We need a new lead product for next autumn: a wind-up wooden rabbit that hops across the table, sold as a kit for adults and older children to build. People want something that moves without a battery and looks good on a shelf afterwards. Plan on 4,000 kits a year. It will sell for about 50 euros, so everything in the box has to cost us 12 euros or less. Built up, with the ears raised, keep it within 240 mm long, 120 mm wide and 200 mm high, and under 400 g.

One full winding should give at least a dozen hops and carry it half a metre on an ordinary table. It has to stand still while it's being wound, and nobody should be able to break it by winding too far. I'd like it to set off when you stroke its ears back. People will lean on those ears, so they must take 10 N from a finger. Customers build it at the kitchen table with no glue, screws or tools. Remember that wood moves with the weather and that every builder's touch is different.

You know what we are: a laser shop that cuts wood and sells it in press-out boards, 240 x 180 mm at most. There's no money for moulds, and nobody here to paint or assemble small parts, so whatever we don't cut has to be bought ready-made.

**Design reasoning**

**What a hop asks of a spring**

The rabbit may weigh 400 g; I budget 350 g. Lifting that by 5 mm takes 0.35 × 9.81 × 0.005 = 0.017 J, which is very little. Friction in wooden pivots and the landing will take far more, so the drive is sized for friction.

A spiral spring in a closed case, 46 mm across and 11 mm wide, can be bought. It gives 0.3 N m when wound and 0.19 N m after eight turns. That is 0.245 N m on average × 50 rad = 12 J.

Driving the legs straight from the spring gives eight hops, too few. Gearing up by two gives sixteen. I estimate that creeping through a hop at that ratio takes 0.11 N m at the spring when the pivots are waxed and 0.15 N m when dry. The last turn still gives 0.19 N m. Gearing up by three would give 24 hops but need about 0.15 × 3/2 = 0.23 N m, so a dry rabbit would stall before the spring ran down. Two it is.

**A gait without a jump**

One way to hop is a cam that charges a leg spring and lets it snap. That loads wooden teeth with a peak and then a blow, once a hop. I use continuous cranks instead, so the rabbit still moves forward when the train turns slowly.

- **Hind legs.** Foot and shank are one link, hung from a free-swinging thigh and rocked by the rear crank. The throw is 5.5 mm and the shank 38 mm long; as the thigh swings too, the foot tilts by about 32 degrees against the body. A bar under the toes, 38 mm ahead of the ankle, takes the push through four rubber bands. The foot rolls forward again on a 22 mm heel wheel.
- **Front legs.** A crank pin with 3 mm of throw works 18 mm below the shoulder, whose own pin slides up and down in a fork of the flank. The paw is 77 mm below the shoulder, so it strokes about 6 × 77/18 = 26 mm. Two free rollers, 4 mm off the floor, carry the chest while the front legs swing forward.

**Layers from the middle outward**

Everything we cut is flat, so the rabbit is a stack of sheets across its width. Running layers are 3.3 mm apart: one sheet plus 0.3 mm of play. Two frame plates, 11 mm apart inside, run from rump to nose. Each is about 183 x 113 mm and fits a board whole. Between them lie the driving gears, the stop lever and its latch.

The spring could sit there too, but its 11 mm case would double the gap and push the head plates apart with it. It goes outside the right frame plate, where the key reaches it through the flank. The speed regulator fills the same bay on the left. The hind feet set the width, about 104 mm.

**Gears cut from plywood**

Solid wood splits along the grain at a tooth or a tab, and MDF is weak in thin tabs. Birch plywood, 3 mm thick, has grain both ways. Moulded gears would run better, but a 10,000 euro mould adds 2.50 euros to each of the first 4,000 kits, out of 12.

Module 2 makes the teeth 3 mm thick at the pitch circle. The main gear drives the rear crank, 32 to 16 teeth. A 22-tooth wheel drives the front one through an idler to 11 teeth. If the front crank took all of the 0.33 N m at which the spring slips, its mesh would carry 0.33/0.022 = 15 N. That bends the pinion's tooth at its foot, 3.2 mm thick, to about 10 MPa.

The main gear's tip runs 33.8 mm from its centre and the front crank is only 39 mm away. The crank's 12 mm strip would foul the gear by 1 mm, so it has a 9 mm waist there, which leaves about 0.45 mm.

Shafts are two flat strips crossed, or one flat strip, pressed through discs that run in round holes. Each disc seats on a step of its strip or on the disc beside it, so the end play comes from the cut outlines and not from the builder.

**Holding it to a hop**

Unchecked, the spring would run down in a rush. An air vane is simplest, but 40 mm across at ten turns a second it meets about 1 Pa, less than a thousandth of a newton on 4 cm². I use an escape wheel with eight rounded teeth that throws a weighted anchor to and fro. It turns 2.4 times per hop, so the anchor makes 19 full swings. I expect about four hops a second when waxed and two when dry.

**Winding without moving the legs**

The key turns the spring's case, a ratchet holds it, and the spring's hub drives the train. The legs therefore stand still while the lever's tooth is in the main gear. The ratchet's pawl is stiff, turns on a pivot and is held in by a rubber band, so no thin wooden spring has to flex at every tooth.

The spring's outer end slips in its case at 0.33 N m, which protects everything behind the key. The key's two prongs then take 29 N each, about 11 mm from their root. In 5 mm plywood that is 21 MPa; in 3 mm it would be about 58 MPa, too close to breaking. The key is the only piece in thicker sheet.

**Ears that start it**

Pressing a pad at the rump drops the tooth into the main gear, and a sliding latch holds it there. Both ears share one shaft with a finger 15 mm long. Over the last 12 degrees of a stroke the finger draws the latch about 3 mm, against an overlap of 1.5 mm. The latch's band pulls with 3 N, so a hand 50 mm out on the ears needs 3 × 15/50 = 0.9 N, plus the friction of the loaded latch and what the ear bands take. A serrated bump on the back works the latch directly.

**Pressed joints**

Tabs are 0.08 mm wider than their holes. The laser scatters more than that, so we set the kerf on a test comb for each batch. Many visible plates sit on split tabs or in holes with relief slits, which give a little. Running holes have 0.3 mm of play, and the wide socket disc has 0.3 mm more for damp weather. Sheets are bought painted; cut edges stay brown, and no piece is handled for finish.

**Bought parts**

These are the spring in its case with its hub, and 13 rubber bands. There are no wires.

**Building and repair**

1. Ties, skull keel and tail go on the left frame plate.
2. The shafts are laid in with the front crank's pins pointing at one small hole in the plate and the rear shaft's end prongs pointing away from another, which sets the timing. Lever, latch and ear shaft follow.
3. The right frame plate closes the works. The regulator goes on outside the left plate and the spring outside the right one, then neck, flanks, belly and head.
4. The legs go on last. The rear crank discs fit one way only.

The builder waxes teeth, journals, pallets, shoulder forks and latch; no wax is supplied, so a household candle has to do. A hind leg comes off after pulling one slit ring at the hip. Reaching the spring takes longer: at least the right legs, the right flank and the plate behind it must come off.

**Check against the brief**

- **Size:** met; about 217 x 104 mm, and 172 mm high with the ears up.
- **Mass under 400 g:** 350 g budgeted; to be weighed.
- **A dozen hops:** the gearing gives sixteen crank turns; to be tested as hops.
- **Half a metre:** to be tested. I estimate 60 mm a hop waxed (0.96 m) and 35 mm dry (0.56 m).
- **Still while winding:** met by the layout, as long as the stop lever is latched down first; whether tooth and latch hold at 0.33 N m is to be tested.
- **Safe from overwinding:** the slipping spring limits the torque to 0.33 N m; the wooden pieces that carry it are to be tested.
- **Starts from the ears:** met on travel; the feel is to be tested.
- **10 N on an ear:** to be tested. At the tip, along the stroke, it bends the blade's root to only about 6 MPa. But a raised ear pushed forward bears on a tie in the skull less than 10 mm from the shaft, so tie and shaft take more than 10 × 65/10 = 65 N. A sideways pull loads the pressed joints too: at the tip, 10 N bends the root flat to 10 × 57/(15 × 3²/6) = 25 MPa and levers with 0.65 N m on the shaft's tab, which sits only 3 mm deep in the blade. Tie, shaft and tab must be worked out before release; if they are too weak, the stop moves further from the shaft and the tab gets longer and locks.
- **No glue, screws or tools:** met by the pressed joints; whether every builder can press them home by hand is to be tested.
- **Weather:** not shown. Damp and thick sheet both eat into the 0.3 mm of end play, and drying loosens the tabs. Each batch of sheet must be gauged, and built rabbits run in dry and in damp air.
- **Older children:** open. For under-14s it is a toy in the EU, so small parts, paint and pinch points must be assessed to EN 71.
- **Boards, no painting or assembly here:** met; the largest piece is 183 x 113 mm, the board 240 x 180 mm.
- **No moulds:** open until a supplier is found. The spring's case needs two lugs for the ratchet wheel, and its hub a cross-shaped hole for the shaft; if no stock unit has them, the wooden pieces must be redrawn to fit one.
- **12 euros:** not costed, so open until spring, bands, painted sheet and cutting time are priced. One main sheet thickness, one cutting process, painted sheet and a stock type of spring serve it.

The weak spot is friction. A builder who skips the wax gets short hops and only a quarter more torque than needed at the end of the run; if dry rabbits stall or fall short of half a metre, wax must go in the box. The other price is 286 wooden pieces, which make a long build.

design.py (build123d, millimetres) builds the pieces and their assembly, and ends with product, the parts list, where each made piece names the folder of its shop programs. Its other words: bodies: what moves as one, the first standing still; joins: how the copies of a body hold; joints: a tree, each at 0 in the pose drawn; stops: copies that meet at the end of a range; loops: pins that close a linkage; couples: gears, screws, belts and cables; followers: pushed along until they touch; springs: their two ends; order: each copy with the way it comes from, and how far; show: about six seconds of the product at work; beside: lies by the product; pushed: stays until it is moved on; yearly: how many are made in a year; spec: the ratings, loads, sizes and flows of such a product; turn: leaves its place by turning; drives: what moves each axis; balances: it walks, flies, swims or balances. Part 1 of 3:

FILE: design.py
"""Wind-up hopping rabbit: a kit of laser-cut birch plywood, pressed together without glue or screws.

The rabbit looks along +x, its right side is -y. Plates that stand fore and aft are drawn in side view (x forward, y up,
from the floor 14 mm behind the shoulder); cross members are drawn with x along their slant and y outward from the middle.
Angles in side view count anticlockwise as seen from the right.
"""
import cmath
import math
from contextlib import contextmanager

from build123d import *


# Sheet and fits
PLY = 3
HALF = PLY / 2
KEY_PLY = 5
GRIP = 0.08  # a tab is this much wider than its hole; the laser scatters more, so the maker sets the kerf on a test comb for each batch
PINCH = 0.05  # a halving slot is this much narrower than the sheet
PLAY = 0.3  # running fits, on the diameter and endwise
SWELL = 0.3  # more play for the wide discs, which move with the weather
STEP = PLY + PLAY  # from one running layer to the next
LEAD, STEP_LEAD = 0.4, 0.15  # lead-in at the tip of every tab, and at each step of a shaft
SPLIT = 0.6  # between the prongs of a split tab
PROUD = 1.2  # a split tab stands out this far
TAB = 4
PIN, SEAT = 5, 6  # widths of the flat pins: at the tip, and at the step behind it
CROSS = 11  # width of the arbor's two strips
JOURNAL_D, SEAT_JOURNAL_D, BIG_JOURNAL_D, EAR_JOURNAL_D, RING_D, WINDOW_D = 9, 10, 15, 12, 13.2, 14


def polar(origin, length, angle, aside=0):
    """The point so far from origin at that angle, and so far to the left of that line."""
    p = complex(*origin) + complex(length, aside) * cmath.rect(1, math.radians(angle))
    return (p.real, p.imag)


def turned(point, centre, angle):
    return polar(centre, point[0] - centre[0], angle, point[1] - centre[1])


def bearing(a, b):
    return math.degrees(math.atan2(b[1] - a[1], b[0] - a[0]))


def meeting(a, from_a, b, from_b):
    """The point so far from a and from b, to the right of the line between them."""
    span = math.dist(a, b)
    return polar(a, from_a, bearing(a, b) - math.degrees(math.acos((from_a ** 2 + span ** 2 - from_b ** 2) / (2 * from_a * span))))


ORIGIN = (0, 0)

# Layers: the middle of each sheet, outward from the middle of the rabbit
FRAME_Y = 7
FRAME_IN, FRAME_OUT = FRAME_Y - HALF, FRAME_Y + HALF
GEAR_Y = FRAME_Y - STEP  # one layer of wheels lies inside each frame plate
GEAR_IN, GEAR_OUT = GEAR_Y - HALF, GEAR_Y + HALF
BAY_Y = FRAME_Y + STEP  # the first layer outside a frame plate
FLANK_Y = 28
FLANK_IN, FLANK_OUT = FLANK_Y - HALF, FLANK_Y + HALF
WALL_Y, WALL_IN = FLANK_Y - PLY, FLANK_IN - PLY  # a plate behind each flank closes a bay: the spring's on the right, the regulator's on the left
RATCHET_Y = WALL_Y - STEP
SPRING_PLATE_Y, ANCHOR_Y = RATCHET_Y - STEP - HALF, 16  # spring plate, anchor and escape wheel are each two sheets, which meet here
LINK_Y = FLANK_Y + STEP
CORE_Y = LINK_Y + STEP  # cores of the front legs and of the hind feet
SHANK_Y = CORE_Y - PLY
THIGH_Y = CORE_Y + STEP

# Gear train: the arbor turns clockwise, and both cranks twice as fast, the rear one against it
# 8 turns of the key give 16 hops: waxed, of about 60 mm in 4 seconds with up to 5 mm of air under all four feet; dry, of 35 mm in 8 seconds
MODULE, FINE_MODULE, PRESSURE_ANGLE, ADDENDUM, DEDENDUM, BACKLASH = 2, 1.5, 25, 0.9, 1.2, 0.3
MAIN_TEETH, REAR_TEETH = 32, 16
ARBOR_TEETH, IDLER_TEETH, CRANK_TEETH = 22, 14, 11
WHEEL_TEETH, PINION_TEETH = 24, 10  # of the fine module, from the front crank to the escape wheel
WINDING_TURNS = 8
ARBOR, SOCKET_ANGLE = (-25.5, 56), 55
CRANK_REACH, CRANK_SLANT, REAR_SLANT, ESCAPE_SLANT, BALANCE_SLANT = 39, 5.5, 187, 202, 188
MAIN_TIP, REAR_TIP = MODULE * (MAIN_TEETH / 2 + ADDENDUM), MODULE * (REAR_TEETH / 2 + ADDENDUM)
CRANK = polar(ARBOR, CRANK_REACH, CRANK_SLANT)
REAR_CRANK = polar(ARBOR, MODULE * (MAIN_TEETH + REAR_TEETH) / 2, REAR_SLANT)
IDLER = meeting(ARBOR, MODULE * (ARBOR_TEETH + IDLER_TEETH) / 2, CRANK, MODULE * (IDLER_TEETH + CRANK_TEETH) / 2)
ESCAPE = polar(CRANK, FINE_MODULE * (WHEEL_TEETH + PINION_TEETH) / 2, ESCAPE_SLANT)
# Each crank is a strip with a key through it; the key's steps seat the discs: at the gears, then at the outer journals
CRANK_STRIP, CRANK_WAIST, CRANK_KEYS, CRANK_JOURNAL_D = 12, 9, (7.5, 6), 16
WAIST_Y, WAIST_LENGTH = PLAY - GEAR_Y, PLY + 6 * PLAY  # from the left journal on, with room for the end float of main gear and crank
REAR_STRIP, REAR_KEYS, REAR_JOURNAL_D, CRANK_DISC_D = 9, (9, 7.5), 13, 20
MARK_R, MARK_D = 12.5, 2.5  # the gears are laid in with each crank pin pointing at its hole in the frame
ANCHOR_REACH, ESCAPE_SEAT = 28, 7
BALANCE = polar(ESCAPE, ANCHOR_REACH, BALANCE_SLANT)
ESCAPE_TEETH, ESCAPE_R, ESCAPE_ROOT, TIP_R = 8, 18, 12, 1.2  # teeth and pallets are rounded, and overlap by 1.7 at mid swing
PALLET_R, PALLET_SPAN, PALLET_FLANK, BALANCE_SWING = 15, 2.5, 50, 7.5  # the span is in teeth
# The key turns the spring's case, which a click holds; the spring's hub drives the arbor
SPRING_D, SPRING_WIDTH, SPRING_HUB_D, SPRING_LUG_R, SPRING_LUGS = 46, 11, 15, 13.5, ((0, 4), (180, 6))  # angle and width of each lug
RATCHET_TEETH, RATCHET_R, RATCHET_ROOT, CLICK_ANGLE = 18, 21, 18, 165
CLICK, CLICK_LIFT, CLICK_PEG, CLICK_BAND_ANCHOR = (-52, 39.5), 9, (-64, 41), (-64, 57)
SOCKET_D, DRIVE_DISC_D, KEY_FORK, PRONGS = 21.6, 24.5, 15, 10
ROLLER, ROLLER_D = (24.5, 15.5), 22.6  # the chest rides on it while the front legs swing forward

# Legs
# The rear crank rocks each foot by its shank: the rubber toes push, and the foot comes forward again on its heel wheel
HIP, HIP_PIN_ANGLE, HIP_ROOT = (-46.5, 63.3), -60, 8
CAP_D = 22  # the ankle cap is the heel wheel
ANKLE, ANKLE_ROOT = (-62.4, CAP_D / 2), 8
LUG, LUG_D = (-40.5, 13), 14  # rounds the rear of a foot's inner side
REAR_THROW, REAR_PIN_ANGLE = 5.5, -14
REAR_PIN = polar(REAR_CRANK, REAR_THROW, REAR_PIN_ANGLE)
THROW, CRANK_PIN_ANGLE = 3, 200  # crank pins in the front legs
CRANK_PIN = polar(CRANK, THROW, CRANK_PIN_ANGLE)
SHOULDER = (13.9, 76.7)
HIP_SWING, ANKLE_SWING, SHOULDER_SWING, SHOULDER_LIFT = (-17, 7), (-3, 15.5), (-1, 18.5), (-1.7, 4.4)  # what the cranks give
FORK_FLOOR = polar(SHOULDER, SHOULDER_LIFT[0] - PLAY, 90)  # the shoulder pin rises and falls in a fork of the flank
SHOULDER_HEAD, SHOULDER_WASHER_D = 1.8, 12.5  # the fork runs between these two, so the head passes the neck plate
THIGH_RIB, THIGH_RIB_ANGLE, THIGH_RIB_PITCH = (-57, 48), -9, 18.5
LOWER_THIGH_RIB = polar(THIGH_RIB, THIGH_RIB_PITCH, THIGH_RIB_ANGLE - 90)
REAR_COVER_SEAT, REAR_COVER_LEAN, REAR_COVER_SHIFT = (-14.3, 37.1), -17, 5.5  # the shift is that of the lower tab, along the cover
FRONT_COVER_SEAT, FRONT_COVER_LEAN, FRONT_COVER_SHIFT = (15.9, 35), 25, -3.7
SOLE_Z = 5  # lowest of the four layers
FOOT_TOP_Z = SOLE_Z + 3 * PLY
BALL, SHANK_PIN = (-24.5, 37), (-46.5, SOLE_Z + PLY)  # a bar under the bands takes the push, 38 mm ahead of the ankle
TOE_ROOT, TOE_TIP, TOE_SETBACK = -27.7, -9.5, 1.5
FOOT_IN, FOOT_SEAT, FOOT_SPLAY = LINK_Y - 2.6, (-43, 41.2), -12
FOOT_TAB_PITCH, INSTEP_TABS = 18.5, (-34, -25)
FOOT_KEYS, TOE_KEY, TOE_BANDS_Y = ((-34.5, 31.5), (-34.5, 38)), (-17.5, 37), (31, 33.5, 40.5, 43)
SHIN, SHIN_ANGLE, SHIN_PITCH, SHIN_HALF = (9.8, 21.7), 4, 14, 9.7  # the box of the lower front leg
SHIN_TAB, SHIN_TAB_AT = 9, -2.6
SHIN_Y = CORE_Y - 4 * PLY
LEG_KEYS, LEG_KEY_WIDTH = ((9, 46.5), (10, 16.3)), 6
PAW_KEY = (20.8, 5)

# Stop lever, its latch and the ears that trip it
# The pad is pressed to stop the train; a latch holds it down until the ears or the serrated bump draw that forward
LEVER, LEVER_LIFT = (12, 89.5), 5.5
LEVER_TIE = (-66.5, 79.5)
LEVER_TIE_ANGLE = bearing(LEVER_TIE, LEVER)
PAD, PAD_ANGLE = (-70.7, 85), 25
STOP_ANGLE, STOP_PINS = 125, ((-51.5, 86), (-45, 89.5))
CATCH, CATCH_HEIGHT, CATCH_LAP, RAMP_ANGLE, SLIDE_TRAVEL = (-57.5, 84.5), 2, 1.5, 18, 3.3  # the ramp's angle is from upright
CATCH_PLAY, CATCH_LEAD = 0.6, 0.9  # the pad goes this far past the latch's nose; lead-in at the catch's tip
GUIDE_PEGS = ((-47.5, 88.5), (-41.5, 88.5), (-27, 89.5))
BAND_ANCHOR, BAND_PEG, EAR_BAND_ANCHOR = (-13.5, 91), (7.5, 83.5), (31.5, 93)
BAND_WIDTH, BAND_THICK = 1.8, 1.2
EAR, EAR_ANGLE, EAR_SPLAY, EAR_SEAT_Y = (47.5, 110.5), -10, 9, 10.6
EAR_SHAFT, EAR_SHAFT_TAB, EAR_COLLAR = 8, 7, 11
EAR_UP, EAR_DOWN, EAR_TRIP = -63, 25, 12  # from the brow tie down to the back; the last degrees draw the latch
EAR_FINGER, EAR_FINGER_R = 15, 2
EAR_HORN, EAR_PEG_LENGTH = polar(ORIGIN, 8.5, -41), 5.1
EAR_RIBS, EAR_TAB, EAR_FOLD_SEAT, EAR_FOLD = (-15.3, -41.5), 10.2, (-7.3, 3.3), 35

# Body
TIE, TIE_SHOULDER = 5.5, 7.5
TAIL_TIES = (((-83.3, 30.8), -25), ((-59, 30), 0))
FLUSH_TIES = ((LEVER_TIE, LEVER_TIE_ANGLE), ((-86.3, 65.3), 42), *TAIL_TIES)
FLANK_PINS = ((-11.5, 38.5), (-31.5, 36.8))
POSTS, FRONT_POST, POST_WIDTH, POST_SEAT = (CLICK, (-55.5, 63)), (-3.5, 35.5), 10, 8
BACK, BACK_ANGLE, BRACKET_PITCH, REAR_BRACKET_PITCH = (-43.5, 80.8), 98, 33.5, 14.5
BRACKETS = (BACK, polar(BACK, BRACKET_PITCH, BACK_ANGLE - 90))
REAR_BRACKET = polar(BACK, REAR_BRACKET_PITCH, BACK_ANGLE + 90)
BRACKET_FRAME_TAB, BRACKET_FLANK_TAB, BRACKET_FLOOR, REAR_BRACKET_FLOOR = -3.3, -14.3, -1, 3
BRACKET_HEEL, BRACKET_KNEE, BRACKET_FOOT = -6, -9.7, -17.5
SIDE_RIB_Y, SIDE_RIB_LEAN, TOP_RIB_Y = 21.5, 28, 15.5
BELLY_XS, BELLY_Z, BELLY_RIB_Y, BELLY_RIB_LEAN = (-11.5, -44), 25, 19, -55
BELLY_ARM, BELLY_WAIST, BELLY_FLOOR, BELLY_KEEL = 7.5, -1.3, -2.7, -5.5  # the main gear passes over the waist
SHELF, SHELF_ANGLE, SHELF_WIDTH, SHELF_PEG_Y, SHELF_END_Y = (-77.3, 61), 8, 9, FRAME_OUT + 1.7, 16.5
RUMP, RUMP_ANGLE, RUMP_Y, RUMP_LEAN = (-85.3, 55.3), 20, 17.6, -50
RUMP_PITCH, RUMP_SHIFT = 16, -4
RUMP_LOW_SEAT = polar((0, RUMP_Y), RUMP_SHIFT, -RUMP_LEAN)
RUMP_LOW = polar(RUMP, RUMP_LOW_SEAT[0], RUMP_ANGLE, -RUMP_PITCH)
TAIL_KEY, TAIL_KEY_ANGLE, TAIL_KEY_WIDTH = (-97.5, 35.5), -25, 6
NECK, NECK_ANGLE, NECK_Y, NECK_LEAN, NECK_PITCH, NECK_SHIFT = (34.9, 67.5), 20, 18.4, 9, 22.3, -7.3
NECK_TOP_SEAT = polar((0, NECK_Y), NECK_SHIFT, -NECK_LEAN)
NECK_TOP = polar(NECK, NECK_TOP_SEAT[0], NECK_ANGLE, NECK_PITCH)
YOKE_AT, YOKE_FOOT_Y, YOKE_FLOOR = 6, 15, 4.5
YOKE = polar(NECK_TOP, YOKE_AT, NECK_ANGLE)
THROAT, THROAT_ANGLE, CHEST, CHEST_ANGLE, UNDER_TAB = (48.5, 63.3), 34, (35.3, 47.5), 72, 6

# Head
FACE_Y, MUZZLE_Y = 17.5, 19
EYE, EYE_D, FACE_TIE_ANGLE = (72.4, 106.1), 9, 35
FACE_TIES, TEMPLE_TIES = ((59.8, 112), (79.1, 102.1)), ((47.5, 81), (54.5, 77.5))
CROWN, CROWN_ANGLE, CROWN_NOTCH = (50, 122), 12, 7
BROW, BROW_ANGLE, BROW_Y, BROW_LEAN, BROW_FLOOR = (73.8, 116.1), 65, 8.4, 72, -2.8
NOSE, NOSE_ANGLE, NOSE_Y, NOSE_LEAN, NOSE_FLOOR = (86, 102.7), 35, 10.2, 62, -1.5
BRIDGE_SEAT, BRIDGE_PITCH = 3, 13.5
BRIDGE = polar(NOSE, BRIDGE_SEAT + HALF, NOSE_ANGLE)
CHEEK, CHEEK_ANGLE, CHEEK_Y, CHEEK_LEAN, CHEEK_PITCH, CHEEK_TAB = (54.3, 91.3), 20, 21.1, 15, 12, 6
MOUTH, MOUTH_ANGLE, MOUTH_SEAT, MOUTH_FLOOR, MOUTH_TAB_Y = (76, 86), -19, 6, 1, 11
CHIN, CHIN_ANGLE = (75, 73.1), 9


# ---------------------------------------------------------------- sketch features

def arcs_through(points):
    """Tangent arcs through the points, two to each span."""
    p = [complex(*q[:2]) for q in points]
    spans = [b - a for a, b in zip(p, p[1:])]
    ways = [u / abs(u) * abs(v) + v / abs(v) * abs(u) for u, v in zip(spans, spans[1:])]
    ways = [spans[0] ** 2 / ways[0], *ways, spans[-1] ** 2 / ways[-1]]
    edges = []
    for a, span, out, into in zip(p, spans, ways, ways[1:]):
        leave, arrive = cmath.phase(out / span), cmath.phase(into / span)
        joint = a + span / 2 * complex(1, math.tan((leave - arrive) / 4))
        for end, way in ((a, out), (a + span, -into)):
            bulge = math.tan(cmath.phase(way / (joint - end)) / 2)
            marks = [(q.real, q.imag) for q in (end, end + (joint - end) / 2 * complex(1, bulge), joint)]
            edges.append(Edge.make_three_point_arc(*marks) if abs(bulge) > 0.004 else Edge.make_line(marks[0], marks[2]))
    return edges


class Outline(BaseSketchObject):
    """A closed outline. A point is a corner, a list of points a smooth curve; a third number rounds that corner."""

    def __init__(self, *runs, mode=Mode.ADD):
        runs = [run if isinstance(run, list) else [run] for run in runs]
        edges = []
        for run, after in zip(runs, runs[1:] + runs[:1]):
            if len(run) == 3:
                edges.append(Edge.make_three_point_arc(*(p[:2] for p in run)))
            elif len(run) > 3:
                edges += arcs_through(run)
            if math.dist(run[-1][:2], after[0][:2]) > 1e-6:
                edges.append(Edge.make_line(run[-1][:2], after[0][:2]))
        face = Face(Wire(edges))
        for x, y, radius in (p for run in runs for p in run if len(p) == 3):
            face = face.fillet_2d(radius, [face.vertices().sort_by_distance((x, y, 0))[0]])
        super().__init__(face, mode=mode)


class Tab(Outline):
    """A tab that stands on an edge at its root and points along heading; a split one has two springy prongs."""

    def __init__(self, root, heading=90, width=TAB, length=PLY, split=False):
        w = (width + GRIP) / 2
        half = [(-0.5, w), (length - LEAD, w), (length, w - LEAD)] + [(length, SPLIT / 2), (max(length - 4.5, 0), SPLIT / 2)] * split
        super().__init__(*(polar(root, u, heading, v) for u, v in half + [(u, -v) for u, v in half[::-1]]))


class Steps(Outline):
    """A shaft from y = start in ever narrower steps, each a width and the y where it ends; a disc seats on the step before its own."""

    def __init__(self, start, *steps, x=0, tip=LEAD):
        way = math.copysign(1, steps[0][1] - start)
        half, at = [], start - way * 0.5
        for width, end in steps:
            w, lead = (width + GRIP) / 2, tip if end == steps[-1][1] else STEP_LEAD
            half += [(w, at), (w, end - way * lead), (w - lead, end)]
            at = end
        super().__init__(*((x + u, y) for u, y in half + [(-u, y) for u, y in half[::-1]]))


class Collar(Outline):
    """The widest part of a shaft, from y = start to end."""

    def __init__(self, width, start, end):
        super().__init__((-width / 2, start), (width / 2, start), (width / 2, end), (-width / 2, end))


class Socket(Outline):
    """The hole for a tab. A sprung one has a relief slit behind each end, which leaves a tongue that gives."""

    def __init__(self, at, angle=0, width=TAB, sprung=False):
        w, tongue, slit, reach = width / 2, 0.7, 0.4, HALF + 0.4
        half = [(w, -HALF), (w, HALF)]
        if sprung:  # the slits open into the hole at one end, since the laser can't pierce them alone
            a, b = w + tongue, w + tongue + slit
            half[1:] = [(w, HALF - 0.3), (a, HALF - 0.3), (a, -reach), (b, -reach), (b, reach), (a, reach), (a, HALF)]
        super().__init__(*(polar(at, u, angle, v) for u, v in half + [(-u, v) for u, v in half[::-1]]), mode=Mode.SUBTRACT)


class Notch(Outline):
    """A slot from its floor out along heading; at its usual width it is one half of a halving joint."""

    def __init__(self, floor, heading, length, width=PLY - PINCH):
        super().__init__(*(polar(floor, u, heading, v * width / 2) for u, v in ((0, -1), (length, -1), (length, 1), (0, 1))), mode=Mode.SUBTRACT)


class Disc(BaseSketchObject):
    def __init__(self, at, diameter, mode=Mode.ADD):
        super().__init__(Face(Wire([Edge.make_circle(diameter / 2, Plane((*at, 0)))])), mode=mode)


class Bore(Disc):
    """The hole in which a disc of that diameter runs."""

    def __init__(self, at, diameter):
        super().__init__(at, diameter + PLAY, Mode.SUBTRACT)


class CrossSocket(Outline):
    """The hole for a crossed shaft, whose strip lies along x and whose key along y."""

    def __init__(self, strip=CROSS, key=CROSS):
        arms = enumerate((strip / 2, key / 2) * 2)
        super().__init__(*(polar(ORIGIN, u, 90 * k, v) for k, arm in arms for u, v in ((arm, -HALF), (arm, HALF), (HALF, HALF))), mode=Mode.SUBTRACT)


class Teeth(Outline):
    """A spur gear with involute flanks, its first tooth at phase."""

    def __init__(self, count, phase=0, module=MODULE):
        pitch = module * count / 2
        base, root, tip = pitch * math.cos(math.radians(PRESSURE_ANGLE)), pitch - DEDENDUM * module, pitch + ADDENDUM * module
        foot = max(base - 0.4, root + 0.4)

        def involute(r):
            return math.tan(pressure := math.acos(min(base / r, 1))) - pressure

        def flank(r, centre, hand):
            return polar(ORIGIN, r, centre + hand * math.degrees((math.pi * module - BACKLASH) / 4 / pitch + involute(pitch) - involute(r)))

        runs, step, radii = [], 360 / count, (foot, (foot + tip) / 2, tip)
        for centre in (phase + k * step for k in range(count)):
            runs += [[flank(r, centre, -1) for r in radii], [flank(r, centre, 1) for r in radii[::-1]],
                     [flank(foot, centre, 1), polar(ORIGIN, root, centre + step / 2), flank(foot, centre + step, -1)]]
        super().__init__(*runs)


def meshing(phase, slant, wheel, pinion):
    """The phase of a pinion that stands at slant from a wheel of that phase."""
    return slant + 180 + 180 / pinion - (phase - slant) * wheel / pinion


MAIN_PHASE = STOP_ANGLE + 180 / MAIN_TEETH  # a gap stands under the stop tooth
IDLER_PHASE = meshing(0, bearing(ARBOR, IDLER), ARBOR_TEETH, IDLER_TEETH)


def lower_tab(pitch, shift, angle):
    """Where the second tab of a facet lies, so far below the first former and so far along its edge."""
    return polar(ORIGIN, shift, angle, -pitch)


# ---------------------------------------------------------------- frame and body

def make_frame_plate():
    crown, chin = polar(CROWN, 0, CROWN_ANGLE, -HALF), polar(CHIN, 0, CHIN_ANGLE, HALF)
    throat, chest = polar(THROAT, 0, THROAT_ANGLE, HALF), polar(CHEST, 0, CHEST_ANGLE, HALF)
    mouth = polar(MOUTH, MOUTH_SEAT, MOUTH_ANGLE)
    with BuildPart() as piece:
        with BuildSketch():
            Outline([(-88.5, 44), (-91.5, 52), (-92.3, 60), (-89.5, 69.5), (-83.5, 76.5)], (-80.3, 65.2), (-75.5, 65.5),  # rump
                    [(-75.5, 80), (-62, 86.7), (-48.5, 92), (-35.5, 93.5), (-21, 94)], (-21, 88), (-17, 88), (-17, 94.5), (26, 95.5),  # back
                    [(29, 97), (33, 104), (37.5, 114.5)], polar(crown, -10, CROWN_ANGLE), polar(crown, 9, CROWN_ANGLE),  # nape
                    (61, 121.4), (79.5, 112.8), (90.5, 97), polar(mouth, 13, MOUTH_ANGLE + 90), polar(mouth, -8.3, MOUTH_ANGLE + 90),  # face
                    polar(chin, 3.5, CHIN_ANGLE), polar(chin, -13, CHIN_ANGLE), polar(throat, 14, THROAT_ANGLE), polar(throat, -12, THROAT_ANGLE),
                    polar(chest, 7.5, CHEST_ANGLE), polar(chest, -7.5, CHEST_ANGLE),
                    [(34.5, 37), (33.5, 28), (29.5, 22)], [polar(ROLLER, 5.7, angle) for angle in (10, -75, -160)], (16, 19.8, 5), [(-48, 19.8), (-66, 21.8), (-85, 25.5)], (-88.7, 29))
            for root, angle in ((chin, CHIN_ANGLE), (throat, THROAT_ANGLE), (chest, CHEST_ANGLE)):
                Tab(root, angle - 90, UNDER_TAB)
            Bore(ARBOR, BIG_JOURNAL_D)
            for at, diameter, angle in ((CRANK, CRANK_JOURNAL_D, CRANK_PIN_ANGLE), (REAR_CRANK, REAR_JOURNAL_D, REAR_PIN_ANGLE)):
                Bore(at, diameter)
                Disc(polar(at, MARK_R, angle), MARK_D, Mode.SUBTRACT)
            for at in (ESCAPE, BALANCE):
                Bore(at, JOURNAL_D)
            Bore(EAR, EAR_JOURNAL_D)
            for at, angle in FLUSH_TIES:
                Socket(at, angle, TIE, sprung=at == LEVER_TIE)
            for at in (EYE, *FACE_TIES, *TEMPLE_TIES):
                Socket(at, FACE_TIE_ANGLE, TIE)
            for at in (RUMP, RUMP_LOW):
                Socket(at, RUMP_ANGLE)
            Socket(SHELF, SHELF_ANGLE, SHELF_WIDTH)
            for at in (LEVER, ROLLER):
                Socket(at)
            Socket(IDLER, bearing(ARBOR, IDLER) + 90)
            for at in (*POSTS, FRONT_POST):
                Socket(at, 90, SEAT)
            for at in BRACKETS:
                Socket(polar(at, BRACKET_FRAME_TAB, BACK_ANGLE), BACK_ANGLE)
            Socket(polar(REAR_BRACKET, REAR_BRACKET_FLOOR, BACK_ANGLE), BACK_ANGLE)
            Socket(polar(NECK, 1.5, NECK_ANGLE), NECK_ANGLE)
            Socket(polar(NECK_TOP, 3.5, NECK_ANGLE), NECK_ANGLE, 6)
            Socket(polar(CHEEK, 5, CHEEK_ANGLE), CHEEK_ANGLE, 8)
            for at in (*GUIDE_PEGS, BAND_ANCHOR, EAR_BAND_ANCHOR):
                Socket(at, 0, PLY)
            Notch(polar(BAND_PEG, -2.8, 0, 0.2), 0, 8.2, 4.6)  # the pegs of latch and lever move in this window
            for x in BELLY_XS:
                Notch((x, BELLY_Z + BELLY_FLOOR), -90, 6)
            Notch(polar(YOKE, YOKE_FLOOR, NECK_ANGLE + 90), NECK_ANGLE + 90, 6)
            Notch(polar(BROW, BROW_FLOOR, BROW_ANGLE), BROW_ANGLE, 6)
            Notch(polar(NOSE, NOSE_FLOOR, NOSE_ANGLE), NOSE_ANGLE, 6)
            Notch(polar(MOUTH, MOUTH_FLOOR, MOUTH_ANGLE), MOUTH_ANGLE, 9)
        extrude(amount=PLY)
    return piece.part


def tie(reach=None, tab=TAB):
    """A cross member whose shoulders space the frame plates; with reach, its ends go on to carry a facet."""
    with BuildPart() as piece:
        with BuildSketch():
            Rectangle(TIE_SHOULDER, 2 * FRAME_IN)
            Tab((0, FRAME_IN), 90, TIE, (reach or FRAME_OUT) - FRAME_IN)
            if reach:
                Tab((0, reach), width=tab)
            mirror(about=Plane.XZ)
        extrude(amount=PLY)
    return piece.part


def make_frame_tie():
    return tie()


def make_face_tie():
    return tie(FACE_Y - HALF, PLY)


def make_brow_tie():
    return tie(FACE_Y - HALF)


def flank(socket):
    with BuildPart() as piece:
        with BuildSketch():
            rear = [polar(REAR_CRANK, CRANK_DISC_D / 2 + 0.7, angle) for angle in (-45, 10, 65)]  # the crank disc turns in this layer
            Outline([(-5.5, 33.5), (-7, 31.3), (-10, 30.4)], [(-10, 30.4), (-23.5, 30.5), (-39.5, 32.7), (-53, 36.3), (-63.5, 40)], rear, [(-69, 63.5), (-64, 66.3), (-58, 67.5)],
                    [(-54, 70.5), (-37, 75), (-21, 78), (0, 78.3)], (4, 78.3), (7, 82), (22, 82),
                    [(27, 70), (29, 62), (26.5, 54), (14, 47.8)], (-5.5, 48.3, 4))
            Disc(CRANK, CRANK_STRIP + 1.2, Mode.SUBTRACT)
            if socket:
                Bore(ARBOR, SOCKET_D + SWELL)
            Bore(FORK_FLOOR, SEAT_JOURNAL_D)
            Notch(FORK_FLOOR, 90, 12, SEAT_JOURNAL_D + PLAY)
            Socket(HIP, HIP_PIN_ANGLE, HIP_ROOT)
            for at in FLANK_PINS:
                Socket(at, 90)
            for at in BRACKETS:
                Socket(polar(at, BRACKET_FLANK_TAB, BACK_ANGLE), BACK_ANGLE)
            Notch((BELLY_XS[0], BELLY_Z + BELLY_ARM), -90, 5, PLY)
        extrude(amount=PLY)
    return piece.part


def make_right_flank():
    return flank(socket=True)


def make_left_flank():
    return flank(socket=False)


def make_spring_plate():
    """The spring's case turns in this horseshoe, which keeps the click's thrust off the arbor."""
    with BuildPart() as piece:
        with BuildSketch():
            Outline((1, 28.5, 3), (2, 62, 8), polar(ARBOR, SPRING_D / 2 + 4, 42), ARBOR, polar(ARBOR, SPRING_D / 2 + 4.5, 142), (-59.7, 70.5, 2), (-59.7, 28.5, 4))
            Bore(ARBOR, SPRING_D)
            for at in (*POSTS, FRONT_POST):
                Socket(at, 90, POST_SEAT)
            for x in BELLY_XS:
                Notch((x, BELLY_Z + BELLY_ARM), -90, 6, PLY + PLAY)
        extrude(amount=PLY)
    return piece.part


def wall(regulator):
    """Lies behind a flank, and bears the outer journals of both cranks."""
    rear = [polar(REAR_CRANK, CRANK_DISC_D / 2, angle) for angle in (250, 185, 120)]
    with BuildPart() as piece:
        with BuildSketch():
            Outline((-6, 30.5), (-50, 32, 20), rear, (-61, 68.3, 8), (-44, 72), (-15, 73), (0, 76, 4), (4, 71, 3), (24.5, 71, 7), (24.5, 48.5, 7), (-2.5, 48.5), (-6, 42))
            Bore(CRANK, CRANK_JOURNAL_D)
            Bore(REAR_CRANK, REAR_JOURNAL_D)
            Bore(FORK_FLOOR, SEAT_JOURNAL_D)  # the shoulder's journal dips in here when the leg floats inward
            if regulator:
                for at in (ESCAPE, BALANCE):
                    Bore(at, JOURNAL_D)
            else:
                Bore(ARBOR, DRIVE_DISC_D + 0.7)
                Socket(CLICK_BAND_ANCHOR, 0, PLY)
            Socket(HIP, HIP_PIN_ANGLE, HIP_ROOT)
            for at in POSTS:
                Socket(at, 90, PIN)
            for at in FLANK_PINS:
                Socket(at, 90)
            for x in BELLY_XS:
                Notch((x, BELLY_Z + BELLY_ARM), -90, 6, PLY + PLAY)
            for at in BRACKETS:
                Notch(polar(at, BRACKET_FOOT, BACK_ANGLE), BACK_ANGLE, 15, PLY)
        extrude(amount=PLY)
    return piece.part


def make_inner_flank():
    return wall(regulator=False)


def make_bearing_plate():
    return wall(regulator=True)


def post(*steps):
    """Its first step seats the spring plates."""
    with BuildPart() as piece:
        with BuildSketch():
            Collar(POST_WIDTH, FRAME_OUT, SPRING_PLATE_Y - PLY)
            Steps(SPRING_PLATE_Y - PLY, *steps)
            Tab((0, FRAME_OUT), -90, SEAT)
        extrude(amount=PLY)
    return piece.part


def make_long_post():
    return post((POST_SEAT, RATCHET_Y - HALF), (SEAT, WALL_IN), (PIN, FLANK_IN))


def make_short_post():
    return post((POST_SEAT, SPRING_PLATE_Y + PLY))


def make_flank_pin():
    return strip(TAB, 2 * PLY)


def make_rib_bracket():
    seat = (0, SIDE_RIB_Y)
    with BuildPart() as piece:
        with BuildSketch():
            Outline((BRACKET_HEEL, FRAME_OUT), (-0.5, FRAME_OUT), (-0.5, 11.5), (0.5, 12), (0.5, TOP_RIB_Y), (6, TOP_RIB_Y), (6, 18),
                    polar(seat, 5.5, -SIDE_RIB_LEAN), polar(seat, -10.6, -SIDE_RIB_LEAN), (-10, FLANK_IN),
                    (BRACKET_FOOT, FLANK_IN), (BRACKET_FOOT, WALL_IN), (BRACKET_KNEE, WALL_IN), (BRACKET_KNEE, WALL_IN - PLY), (BRACKET_HEEL, WALL_IN - PLY))
            Notch((BRACKET_FLOOR, TOP_RIB_Y), 0, 9)
            Tab((BRACKET_FRAME_TAB, FRAME_OUT), -90)
            Tab((BRACKET_FLANK_TAB, FLANK_IN))
            Tab(seat, 90 - SIDE_RIB_LEAN, length=PLY + 0.5, split=True)
        extrude(amount=PLY)
    return piece.part


def make_rear_bracket():
    with BuildPart() as piece:
        with BuildSketch():
            Outline((-2, FRAME_OUT), (9.3, FRAME_OUT), (8.5, 12), (6.5, 14), (6, 18.6), (-2, 20.5))
            Notch((REAR_BRACKET_FLOOR, TOP_RIB_Y), 0, 9)
            Tab((REAR_BRACKET_FLOOR, FRAME_OUT), -90)
        extrude(amount=PLY)
    return piece.part


def make_top_rib():
    with BuildPart() as piece:
        with BuildSketch():
            Outline([(-66, 84), (-57, 89), (-44, 92.7), (-24.5, 94.5), (-5.5, 94.3), (10.5, 93)], (10.5, 91.5), (1.5, 87.5), [(-6, 81), (-26, 81.2), (-40.5, 76.6)], (-45, 76), (-61, 78.5), (-64.5, 82))
            Socket((-43.5, 88), BACK_ANGLE - 90, 7)
            for at in BRACKETS:
                Notch(polar(at, BRACKET_FLOOR, BACK_ANGLE), BACK_ANGLE + 180, 8)
            Notch(polar(REAR_BRACKET, REAR_BRACKET_FLOOR, BACK_ANGLE), BACK_ANGLE + 180, 8)
        extrude(amount=PLY)
    return piece.part


def make_side_rib():
    with BuildPart() as piece:
        with BuildSketch():
            Outline([(-25.5, 1.8, 0.8), (-12.5, 5), (7.5, 6), (26.5, 5), (42.5, 2.5), (54.5, -0.7, 0.8)],
                    [(48, -7.8, 1), (32, -6), (12.5, -5.5), (-4, -7.3), (-20.3, -10.2, 1.2)], [(-21.2, -6), (-22.3, -3), (-24, -0.4)])
            for x in (0, BRACKET_PITCH):
                Socket((x, 0), 90)
        extrude(amount=PLY)
    return piece.part


def make_belly_former():
    seat = (0, BELLY_RIB_Y)
    with BuildPart() as piece:
        with BuildSketch():
            Outline((BELLY_WAIST, 0), (BELLY_WAIST, FRAME_Y), (2.5, FRAME_Y), (2.5, 17.5), (BELLY_ARM, 23), (BELLY_ARM, FLANK_OUT), (5.2, FLANK_OUT), polar(seat, 9, -BELLY_RIB_LEAN),
                    polar(seat, -6, -BELLY_RIB_LEAN), (BELLY_KEEL, 12), (BELLY_KEEL, 0))
            Notch((BELLY_FLOOR, FRAME_Y), 0, 6)
            Tab(seat, 90 - BELLY_RIB_LEAN, length=PLY + PROUD, split=True)
            mirror(about=Plane.XZ)
            Tab((BELLY_KEEL, 0), 180, UNDER_TAB)
        extrude(amount=PLY)
    return piece.part


def make_belly_plate():
    with BuildPart() as piece:
        with BuildSketch():
            Outline((11, 0), (11, 12, 4), [(-45, 12.5), (-62, 11), (-78, 7)], (-78, 0))
            mirror(about=Plane.XZ)
            for x in BELLY_XS:
                Socket((x, 0), 90, UNDER_TAB)
        extrude(amount=PLY)
    return piece.part


def make_belly_rib():
    with BuildPart() as piece:
        with BuildSketch():
            Outline((6, 5, 2), (-37, 5, 2), [(-37, -3.5), (-15.5, -5.5), (6, -3.5)])
            for x in BELLY_XS:
                Socket((x - BELLY_XS[0], 0), 90)
        extrude(amount=PLY)
    return piece.part


def make_rump_shelf():
    """Reaches in from the right frame plate as far as the rear pinion, which parts it from its left end"""
    with BuildPart() as piece:
        with BuildSketch():
            Collar(SHELF_WIDTH + 2, 1 - GEAR_IN, FRAME_IN)
            Tab((0, FRAME_IN), 90, SHELF_WIDTH, SHELF_END_Y - FRAME_IN)
            Socket((0, SHELF_PEG_Y), 0, PLY)
        extrude(amount=PLY)
    return piece.part


def make_shelf_end():
    with BuildPart() as piece:
        with BuildSketch():
            Collar(SHELF_WIDTH + 2, FRAME_OUT, SHELF_END_Y)
            Tab((0, FRAME_OUT), -90, SHELF_WIDTH)
            Socket((0, SHELF_PEG_Y), 0, PLY)
        extrude(amount=PLY)
    return piece.part


def make_shelf_peg():
    """Keeps a frame plate on the shelf."""
    with BuildPart() as piece:
        with BuildSketch():
            Outline((-2.8, 0), (2.8, 0), [(2.8, 1), (0, 3.4), (-2.8, 1)])
            Tab(ORIGIN, -90, PLY, PLY + PROUD)
        extrude(amount=PLY)
    return piece.part


def rump_tie(reach):
    seat = (0, reach)
    with BuildPart() as piece:
        with BuildSketch():
            Outline((4, FRAME_OUT), (4, reach + 2), polar(seat, 4, -RUMP_LEAN), polar(seat, -3.5, -RUMP_LEAN), (-3.2, FRAME_OUT + 1.3), (-3.2, FRAME_OUT))
            Tab(seat, 90 - RUMP_LEAN)
            Tab((0, FRAME_OUT), -90)
        extrude(amount=PLY)
    return piece.part


def make_upper_rump_tie():
    return rump_tie(RUMP_Y)


def make_lower_rump_tie():
    return rump_tie(RUMP_LOW_SEAT[1])


def make_rump_plate():
    with BuildPart() as piece:
        with BuildSketch():
            Outline([(-13.5, 5, 0.6), (-5, -4), (8, -8.5), (23.5, -8, 1.5)], [(20.5, 0.7, 1.5), (6, 3.8), (-6, 5)])
            Socket(ORIGIN, 90)
            Socket((RUMP_PITCH, RUMP_SHIFT), 90)
        extrude(amount=PLY)
    return piece.part


def tail_slat(*runs, root=False):
    with BuildPart() as piece:
        with BuildSketch():
            Outline(*runs)
            Socket(TAIL_KEY, TAIL_KEY_ANGLE, TAIL_KEY_WIDTH)
            if root:
                for at, angle in TAIL_TIES:
                    Socket(at, angle, TIE_SHOULDER - GRIP)
        extrude(amount=PLY)
    return piece.part


def make_tail_root():
    hollow = [polar(REAR_CRANK, REAR_TIP + 0.6, angle) for angle in (205, 260, 315)]  # for the rear pinion
    return tail_slat([(-88, 25.5), (-98, 27.5), (-107.5, 34), (-113.5, 42.5), (-113.5, 47), (-108, 48.7), (-94, 43.5)], hollow, (-52, 35, 2), (-52, 24.5, 3), (-80, 24.8), root=True)


def make_long_tail_slat():
    return tail_slat([(-89, 25.7), (-98, 28), (-107, 34.5), (-112.3, 42), (-112, 45.8), (-106.5, 47), (-91, 40)], (-89, 37))


def make_middle_tail_slat():
    return tail_slat([(-89, 25.7), (-98, 28.5), (-106, 35), (-110.8, 41.5), (-110, 44.2), (-104.5, 44.3), (-90.5, 37)], (-89, 34))


def make_short_tail_slat():
    return tail_slat([(-88.7, 25.7), (-97, 29), (-104, 35), (-107.5, 41.5)], [(-107.5, 41.5), (-97.5, 39.7), (-90, 34.5)], [(-90, 34.5), (-90.3, 30), (-88.7, 25.7)])


def strip(width, length, split=False):
    """A flat pin or key with a lead-in at both ends."""
    with BuildPart() as piece:
        with BuildSketch():
            Tab(ORIGIN, 90, width, length / 2, split)
            mirror(about=Plane.XZ)
        extrude(amount=PLY)
    return piece.part


def make_tail_key():
    return strip(TAIL_KEY_WIDTH, 8 * PLY + 5, split=True)


def make_neck_post():
    seat = (0, NECK_Y)
    with BuildPart() as piece:
        with BuildSketch():
            Outline((-0.54, FRAME_OUT), (5.5, FRAME_OUT), polar(seat, 4, -NECK_LEAN), polar(seat, -3.5, -NECK_LEAN), (-3.5, 16), (-0.54, 15.5))
            Tab((1.5, FRAME_OUT), -90)
            Tab(seat, 90 - NECK_LEAN, length=PLY + 1.5, split=True)
        extrude(amount=PLY)
    return piece.part


def make_neck_bracket():
    seat = (0, NECK_TOP_SEAT[1])
    with BuildPart() as piece:
        with BuildSketch():
            Outline((-4, FRAME_OUT), (8.5, FRAME_OUT), (9.3, 13), polar(seat, 9.5, -NECK_LEAN), polar(seat, -4, -NECK_LEAN))
            Tab((3.5, FRAME_OUT), -90, 6)
            Tab(seat, 90 - NECK_LEAN)
            Socket((YOKE_AT, YOKE_FOOT_Y), 90, PLY)
        extrude(amount=PLY)
    return piece.part


def make_yoke():
    with BuildPart() as piece:
        with BuildSketch():
            Outline([(9.8, 0), (9.4, 9), (8, 18.2)], (HALF, 18.2), (HALF, FRAME_Y), (6, FRAME_IN), (6, 0))
            Notch((YOKE_FLOOR, FRAME_Y), 180, 6)
            Tab((HALF, YOKE_FOOT_Y), 180, PLY)
            mirror(about=Plane.XZ)
        extrude(amount=PLY)
    return piece.part


def make_neck_plate():
    with BuildPart() as piece:
        with BuildSketch():
            Outline([(-20.5, 20.7), (-23.5, 18), (-21.5, 15.3)], [(-21.5, 15.3), (-16.5, 13.7), (-10.5, 8), (-6.5, -1.5), (-5.3, -16)],
                    [(-5.3, -16), (-2.5, -19.3), (2, -16.5)], (6, -7.5), [(12, 2.5, 0.5), (5.5, 8), (2, 15), (1.3, 24.5, 1.5)])
            Socket(ORIGIN, NECK_ANGLE)
            Socket(lower_tab(-NECK_PITCH, NECK_SHIFT, NECK_ANGLE), NECK_ANGLE, sprung=True)
        extrude(amount=PLY)
    return piece.part


def under_plate(*half):
    """A plate under the head or neck, on one tab of each frame plate."""
    with BuildPart() as piece:
        with BuildSketch():
            Outline((half[0][0], 0), *half, (half[-1][0], 0))
            Socket((0, FRAME_Y), 0, UNDER_TAB)
            mirror(about=Plane.XZ)
        extrude(amount=PLY)
    return piece.part


def make_chest_plate():
    return under_plate((-7, 15.5, 1), (6, 16.3, 1))


def make_throat_plate():
    return under_plate((-11, 16.3, 1), (12, 17, 1))


def make_chin_plate():
    return under_plate((-11.5, 18.5, 1), (9.5, 18.5, 4))


# ---------------------------------------------------------------- head

def make_skull_keel():
    crown, bridge = polar(CROWN, 0, CROWN_ANGLE, -HALF), polar(NOSE, BRIDGE_SEAT, NOSE_ANGLE)
    with BuildPart() as piece:
        with BuildSketch():
            Outline(polar(crown, -4, CROWN_ANGLE), polar(crown, CROWN_NOTCH, CROWN_ANGLE), polar(crown, CROWN_NOTCH, CROWN_ANGLE, PLY),
                    polar(crown, 10.5, CROWN_ANGLE, PLY), (61, 123), (80, 114.5), polar(bridge, 7, NOSE_ANGLE + 90), polar(bridge, -16.2, NOSE_ANGLE + 90),
                    (96.5, 91), (88, 95.5), (71.5, 95.5, 2), (68.5, 76, 3), (60, 75, 3), (57, 94, 3),
                    [polar(EAR, 7, angle) for angle in (-10, 45, 95)])
            Tab(crown, CROWN_ANGLE + 90, length=PLY + 0.8, split=True)
            Tab(polar(bridge, -BRIDGE_PITCH, NOSE_ANGLE + 90), NOSE_ANGLE, PLY)
            for at in (EYE, *FACE_TIES):
                Socket(at, FACE_TIE_ANGLE, TIE_SHOULDER - GRIP)
            Notch(polar(BROW, BROW_FLOOR, BROW_ANGLE), BROW_ANGLE, 9)
            Notch(polar(NOSE, NOSE_FLOOR, NOSE_ANGLE), NOSE_ANGLE, 9)
        extrude(amount=PLY)
    return piece.part


def make_brow_former():
    seat = (0, BROW_Y)
    with BuildPart() as piece:
        with BuildSketch():
            Outline((BROW_Y / math.tan(math.radians(BROW_LEAN)), 0), polar(seat, -7, -BROW_LEAN), (-5.3, 14), (-5.3, 0))
            for y in (0, FRAME_Y):
                Notch((BROW_FLOOR, y), 180, 4)
            Tab(seat, 90 - BROW_LEAN, length=PLY + 0.8, split=True)
            mirror(about=Plane.XZ)
        extrude(amount=PLY)
    return piece.part


def make_nose_former():
    seat = (0, NOSE_Y)
    with BuildPart() as piece:
        with BuildSketch():
            Outline((BRIDGE_SEAT, 0), (BRIDGE_SEAT, 4), polar(seat, 5, -NOSE_LEAN), polar(seat, -5.5, -NOSE_LEAN), (-6, 14), (-6, 0))
            for y in (0, FRAME_Y):
                Notch((NOSE_FLOOR, y), 180, 6)
            Tab(seat, 90 - NOSE_LEAN, length=PLY + 0.8, split=True)
            mirror(about=Plane.XZ)
            Tab((BRIDGE_SEAT, 0), 0, PLY)
        extrude(amount=PLY)
    return piece.part


def make_mouth_former():
    with BuildPart() as piece:
        with BuildSketch():
            Outline((MOUTH_SEAT, 0), (MOUTH_SEAT, MUZZLE_Y - HALF), (-4, MUZZLE_Y - HALF, 1), (-4, 0))
            Notch((MOUTH_FLOOR, FRAME_Y), 180, 8)
            Tab((0, MUZZLE_Y - HALF), length=PLY + PROUD, split=True)
            Tab((MOUTH_SEAT, MOUTH_TAB_Y), 0, length=4 * PLY + 0.6, split=True)
            mirror(about=Plane.XZ)
        extrude(amount=PLY)
    return piece.part


def make_cheek_bracket():
    seat = (0, CHEEK_Y)
    with BuildPart() as piece:
        with BuildSketch():
            Outline((-1, FRAME_OUT), (12, FRAME_OUT), polar(seat, 14.5, -CHEEK_LEAN), polar(seat, -4.5, -CHEEK_LEAN), (-4.3, 15))
            Tab((5, FRAME_OUT), -90, 8)
            Tab(seat, 90 - CHEEK_LEAN, CHEEK_TAB, PLY + 1.8, split=True)
            Tab(polar(seat, CHEEK_PITCH, -CHEEK_LEAN), 90 - CHEEK_LEAN, PLY)
        extrude(amount=PLY)
    return piece.part


def make_crown_plate():
    with BuildPart() as piece:
        with BuildSketch():
            Outline((-7, 0), (-7, 8.5, 3), [(5, 8.5), (9.3, 5.5), (10.8, 0)])
            mirror(about=Plane.XZ)
            Socket(ORIGIN)
            Notch((CROWN_NOTCH, 0), 0, 5, PLY)
        extrude(amount=PLY)
    return piece.part


def make_brow_plate():
    ridge = BROW_Y / math.sin(math.radians(BROW_LEAN)) - 0.1
    with BuildPart() as piece:
        with BuildSketch():
            Outline((7.3, ridge), (7.8, 5), [(10.8, 3.5), (9.5, -3.5), (6.3, -10.7, 1.2)], [(4, -11), (-5, -11), (-13.8, -8.5, 1)],
                    (-14.2, -2.5), [(-16.3, -0.5), (-14.5, 3.5), (-13.7, ridge)])
            Socket(ORIGIN, 90)
        extrude(amount=PLY)
    return piece.part


def make_nose_plate():
    with BuildPart() as piece:
        with BuildSketch():
            Outline((-8.5, 5.7), (13.5, 1.9), (11.5, -3.8, 1), (-7.5, -5.9))
            Socket(ORIGIN, 90, TAB)
        extrude(amount=PLY)
    return piece.part


def make_nose_bridge():
    with BuildPart() as piece:
        with BuildSketch():
            Outline((7.3, 0), (7.3, 3.5), (-17.5, 7.7, 1), (-19.7, 0))
            mirror(about=Plane.XZ)
            for x in (0, -BRIDGE_PITCH):
                Socket((x, 0), 0, PLY)
        extrude(amount=PLY)
    return piece.part


def make_eye_plate():
    with BuildPart() as piece:
        with BuildSketch():
            Outline([(48, 112.7), (52.5, 117.3), (57.5, 119.5)], (76.5, 110.6), (88, 96.9), [(88, 96.9), (82, 97), (76.2, 95.3)],
                    [(76.2, 95.3), (68.2, 101.7), (58, 107)])
            Bore(EYE, EYE_D)
            for at, width in zip(FACE_TIES, (TAB, PLY)):
                Socket(at, FACE_TIE_ANGLE, width, sprung=True)
        extrude(amount=PLY)
    return piece.part


def make_eye():
    with BuildPart() as piece:
        with BuildSketch():
            Circle(EYE_D / 2)
            Socket(ORIGIN, 0, PLY, sprung=True)
        extrude(amount=PLY)
    return piece.part

def make_temple_plate():
    with BuildPart() as piece:
        with BuildSketch():
            Outline([(47.8, 112.3), (44.3, 106.5), (41, 97), (39.8, 85.5), (42.5, 76), (48.5, 71.3)], (58.5, 72), (59.5, 88), (56.5, 107.4))
            for at in TEMPLE_TIES:
                Socket(at, FACE_TIE_ANGLE, PLY)
            Notch(polar(CHEEK, -4.6, CHEEK_ANGLE), CHEEK_ANGLE, 15, PLY + PLAY)
        extrude(amount=PLY)
    return piece.part


def make_cheek_plate():
    with BuildPart() as piece:
        with BuildSketch():
            Outline([(21, 3), (13.5, 10), (3.5, 16), (-5.5, 18.5), (-10.5, 16), (-13.5, 7), (-13.5, -2), (-11, -12), (-5.5, -17), (3, -18.5), (9.5, -18)],
                    [(9.5, -18), (10, -10.5), (13.7, -2.3), (21, 3)])
            Socket(ORIGIN, CHEEK_ANGLE, CHEEK_TAB)
            Socket(polar(ORIGIN, CHEEK_PITCH, CHEEK_ANGLE), CHEEK_ANGLE, PLY)
        extrude(amount=PLY)
    return piece.part


def make_muzzle_plate():
    with BuildPart() as piece:
        with BuildSketch():
            Outline([(64.8, 73.3), (65.3, 80.5), (68.8, 89), (76.3, 94.8), (82.5, 96.5), (88, 96.3)], [(88, 96.3), (84.3, 93.5), (82.7, 88.5), (80.5, 83), (78, 77.5)], (80.3, 75.8))
            Socket(MOUTH, MOUTH_ANGLE)
        extrude(amount=PLY)
    return piece.part


def mouth_layer(low_reach, top_reach, bottom, top):
    with BuildPart() as piece:
        with BuildSketch():
            Outline((bottom, 0), (bottom, low_reach, 1), (2, (2 * low_reach + top_reach) / 3 + 0.5, 20), (top, top_reach, 0.5), (top, 0))
            Socket((0, MOUTH_TAB_Y), 90)
            mirror(about=Plane.XZ)
        extrude(amount=PLY)
    return piece.part


def make_whisker_pad():
    return mouth_layer(20.5, 16, -6.5, 9)


def make_inner_lip():
    return mouth_layer(20, 18.5, -5.8, 11)


def make_middle_lip():
    return mouth_layer(18.5, 16.5, -5.5, 10.8)


def make_outer_lip():
    return mouth_layer(16.5, 15, -5.3, 11)


# ---------------------------------------------------------------- ears

EAR_CREST = [(-8.5, 16.3), (-20.5, 19), (-32.5, 18.7), (-44, 16), (-56.5, 10), (-65, 1.5)]


def make_ear_blade():
    with BuildPart() as piece:
        with BuildSketch():
            Outline((6, 1), (0.15, 10.8, 0.8), [(-2.5, 11.2), *EAR_CREST], (-7, 1.5), [(-7, 1.5), (-5.3, -3), (-1, -5)], polar(EAR_HORN, 3, -110), polar(EAR_HORN, 3, 50))
            Disc(EAR_HORN, 7)
            Socket(ORIGIN, 0, EAR_SHAFT_TAB)
            Socket(EAR_HORN, 0, PLY)
            for x in EAR_RIBS:
                Socket((x, EAR_TAB), 90)
        extrude(amount=PLY)
    return piece.part


def make_ear_overlay():
    with BuildPart() as piece:
        with BuildSketch():
            Outline([*EAR_CREST, (-64.8, -2.5), (-62.5, -6.2)], [(-60.7, -5.9), (-59.7, 0.5), (-54, 3.7), (-36, 4.7), (-20, 1.8), (-6.8, -3.7)], [(-6.8, -3.7), (-8.7, 7), EAR_CREST[0]])
            for x in EAR_RIBS:
                Socket((x, EAR_TAB), 90)
        extrude(amount=PLY)
    return piece.part


def make_ear_fold():
    """The half of the ear that turns outward."""
    with BuildPart() as piece:
        with BuildSketch():
            Outline((-58.5, 8.2), [(-22, 8.2), (-14.5, 5), (-9.5, 1.8)], [(-9.5, 1.8), (-11.8, -3.3), (-17.5, -7.3), (-29, -8.5), (-41, -7), (-52.5, -3), (-60, 1.3)])
            for x in EAR_RIBS:
                Socket((x, 0), 90)
        extrude(amount=PLY)
    return piece.part


def make_ear_rib():
    with BuildPart() as piece:
        with BuildSketch():
            Outline((13, -HALF), (-0.5, -HALF), polar(EAR_FOLD_SEAT, -4.5, -EAR_FOLD), polar(EAR_FOLD_SEAT, -4.5, -EAR_FOLD, -2.5), (-1.5, -5.2, 5), (13, -4, 1))
            Tab((EAR_TAB, -HALF), length=2 * PLY + 0.8, split=True)
            Tab(EAR_FOLD_SEAT, 90 - EAR_FOLD, length=PLY + 0.8, split=True)
        extrude(amount=PLY)
    return piece.part


def make_ear_shaft():
    seat, w = (0, EAR_SEAT_Y), (EAR_SHAFT + GRIP) / 2
    reach = w / math.cos(math.radians(EAR_SPLAY))
    with BuildPart() as piece:
        with BuildSketch():
            Outline((w, 0), polar(seat, reach, -EAR_SPLAY), polar(seat, -reach, -EAR_SPLAY), (-w, 0))
            Tab(seat, 90 - EAR_SPLAY, EAR_SHAFT_TAB, PLY + 0.2)
            mirror(about=Plane.XZ)
            Collar(EAR_COLLAR, -GEAR_IN, GEAR_IN)
        extrude(amount=PLY)
    return piece.part


def keyed_disc(diameter, width=PIN):
    with BuildPart() as piece:
        with BuildSketch():
            Circle(diameter / 2)
            Socket(ORIGIN, 0, width)
        extrude(amount=PLY)
    return piece.part


def make_ear_journal():
    return keyed_disc(EAR_JOURNAL_D, EAR_SHAFT)


def make_ear_finger():
    """Draws the latch forward while the ears are pressed through their last degrees."""
    tip = polar(ORIGIN, EAR_FINGER, -90 - EAR_DOWN + EAR_TRIP / 2)
    with BuildPart() as piece:
        with BuildSketch():
            Circle(EAR_JOURNAL_D / 2 + 1.5)
            Outline((-4.5, -3), (2, -3), polar(tip, EAR_FINGER_R - 0.3, 0), polar(tip, EAR_FINGER_R - 0.3, 180))
            Disc(tip, 2 * EAR_FINGER_R)
            Socket(ORIGIN, EAR_ANGLE, EAR_SHAFT)
        extrude(amount=PLY)
    return piece.part


def make_ear_washer():
    return keyed_disc(EAR_JOURNAL_D + 1.5, EAR_SHAFT)


def make_ear_peg():
    """Its head is low, to pass inside the temple plate."""
    with BuildPart() as piece:
        with BuildSketch():
            Outline((-2.5, 0), (2.5, 0), [(2.5, 0.6), (0, 1), (-2.5, 0.6)])
            Tab(ORIGIN, -90, PLY, EAR_PEG_LENGTH)
        extrude(amount=PLY)
    return piece.part


# ---------------------------------------------------------------- stop lever and latch

def make_spine_lever():
    pad = polar(PAD, 0, PAD_ANGLE, -HALF)
    reach = TIE_SHOULDER / 2 + 0.6
    upper = [polar(LEVER_TIE, u, LEVER_TIE_ANGLE, HALF) for u in (-reach, reach)]
    lower = [turned(polar(LEVER_TIE, u, LEVER_TIE_ANGLE, -HALF), LEVER, LEVER_LIFT) for u in (reach, -reach)]
    with BuildPart() as piece:
        with BuildSketch():
            Outline(polar(pad, -5.5, PAD_ANGLE), polar(pad, 6, PAD_ANGLE), [polar(pad, 6, PAD_ANGLE, PLY), (-50, 92.3), (-33, 95.6), (-10, 96.5), (18.5, 96, 2)],
                    (18.5, 86, 3), (11.5, 78.5, 2), (3.5, 78.5, 2), (0, 86.8, 4), (-41, 86.8, 6), (-57.5, 77, 3), (-58, 68.5, 3), (-73.5, 66.5, 3))
            Tab(pad, PAD_ANGLE + 90, split=True)
            Outline(*upper, *lower, mode=Mode.SUBTRACT)  # the frame tie in this window ends the lift both ways
            Disc(REAR_CRANK, 2 * (REAR_TIP + 0.5), Mode.SUBTRACT)  # clears the rear pinion however the lever leans
            Bore(LEVER, math.hypot(SEAT + GRIP, PLY))
            Socket(BAND_PEG, 0, PLY)
            Socket(CATCH, 90)
            for at in STOP_PINS:
                Socket(at)
        extrude(amount=PLY)
    return piece.part


def make_lever_pad():
    with BuildPart() as piece:
        with BuildSketch():
            Outline((9.5, 0), (9.5, 8.5, 3), [(-1, 8.5), (-6, 5.5), (-8, 0)])
            mirror(about=Plane.XZ)
            Socket(ORIGIN)
            Notch((6, 0), 0, 5, PLY)
        extrude(amount=PLY)
    return piece.part


def make_stop_tooth():
    """The main gear throws it out as soon as the latch lets go."""
    tip = MAIN_TIP - 3
    with BuildPart() as piece:
        with BuildSketch():
            Outline(*(polar(ARBOR, tip + rise, STOP_ANGLE, w) for rise, w in ((3.7, 2.4), (0, 0.7), (0, -0.7), (3.7, -2.4))),
                    (-40.5, 87.3), (-40.5, 94.2, 2), (-55.3, 91, 2), (-55.3, 82, 2))
            for at in STOP_PINS:
                Socket(at)
        extrude(amount=PLY)
    return piece.part


def make_catch():
    """Its stub lies under the latch's nose, and its point leads it in past the frame plate's edge; its head keeps the lever off the main gear."""
    with BuildPart() as piece:
        with BuildSketch():
            Collar(TAB + 2, -GEAR_OUT, -HALF)
            Steps(-HALF, (TAB, HALF), (CATCH_HEIGHT, GEAR_OUT), tip=CATCH_LEAD)
        extrude(amount=PLY)
    return piece.part


def make_latch_slide():
    """Its nose holds the lever down; the serrated bump or the ears move it forward."""
    nose = polar(CATCH, HALF - CATCH_LAP, 0, (CATCH_HEIGHT + GRIP) / 2 + CATCH_PLAY)
    hook = EAR[0] - EAR_FINGER * math.sin(math.radians(EAR_TRIP / 2)) + EAR_FINGER_R + 0.05
    bump, slope = (-45.5, 95), 20
    with BuildPart() as piece:
        with BuildSketch():
            Outline(nose, polar(nose, 6, 90 - RAMP_ANGLE), (-50, 92.7), polar(bump, -1.5, slope), polar(bump, 12, slope), (-34.3, 94.5), (-21, 94.5), (-21, 93.5),
                    (17, 93.5), (21, 90.3), (29, 91, 3), (36, 92.7, 3), (hook, 92.7), (hook, 98), (hook + 4, 98, 1.5), (hook + 4, 88, 3),
                    (38, 88, 3), (29, 85.5, 3), (15, 85.5), (12.5, 78.5, 1.5), (2.5, 78.5, 1.5), (0, 85, 2), (-53, 84), (-54, nose[1]))
            for k in range(6):
                Notch(polar(bump, 2 * k, slope, -1), slope + 90, 2, 0.8)
            for first, last, width in ((*GUIDE_PEGS[:2], PLY), (GUIDE_PEGS[2], GUIDE_PEGS[2], PLY), (LEVER, LEVER, SEAT)):
                Notch(polar(last, (width + GRIP) / 2 + 0.02, 0), 180, last[0] - first[0] + width + GRIP + SLIDE_TRAVEL, PLY + PLAY)
            Socket(BAND_PEG, 0, PLY)
        extrude(amount=PLY)
    return piece.part


def make_lever_pin():
    """Lever and latch ride on its middle; a journal on the step at its left is their washer."""
    with BuildPart() as piece:
        with BuildSketch():
            Steps(0, (SEAT, FRAME_IN), (TAB, FRAME_OUT))
            Steps(0, (SEAT, -HALF - PLAY), (PIN, -FRAME_IN), (TAB, -FRAME_OUT))
        extrude(amount=PLY)
    return piece.part


def peg(shank):
    """A square peg with a head: it holds a band, or guides the latch."""
    with BuildPart() as piece:
        with BuildSketch():
            Outline((-2.8, 0), (2.8, 0), (2.8, 2, 0.8), (-2.8, 2, 0.8))
            Tab(ORIGIN, -90, PLY, shank)
        extrude(amount=PLY)
    return piece.part
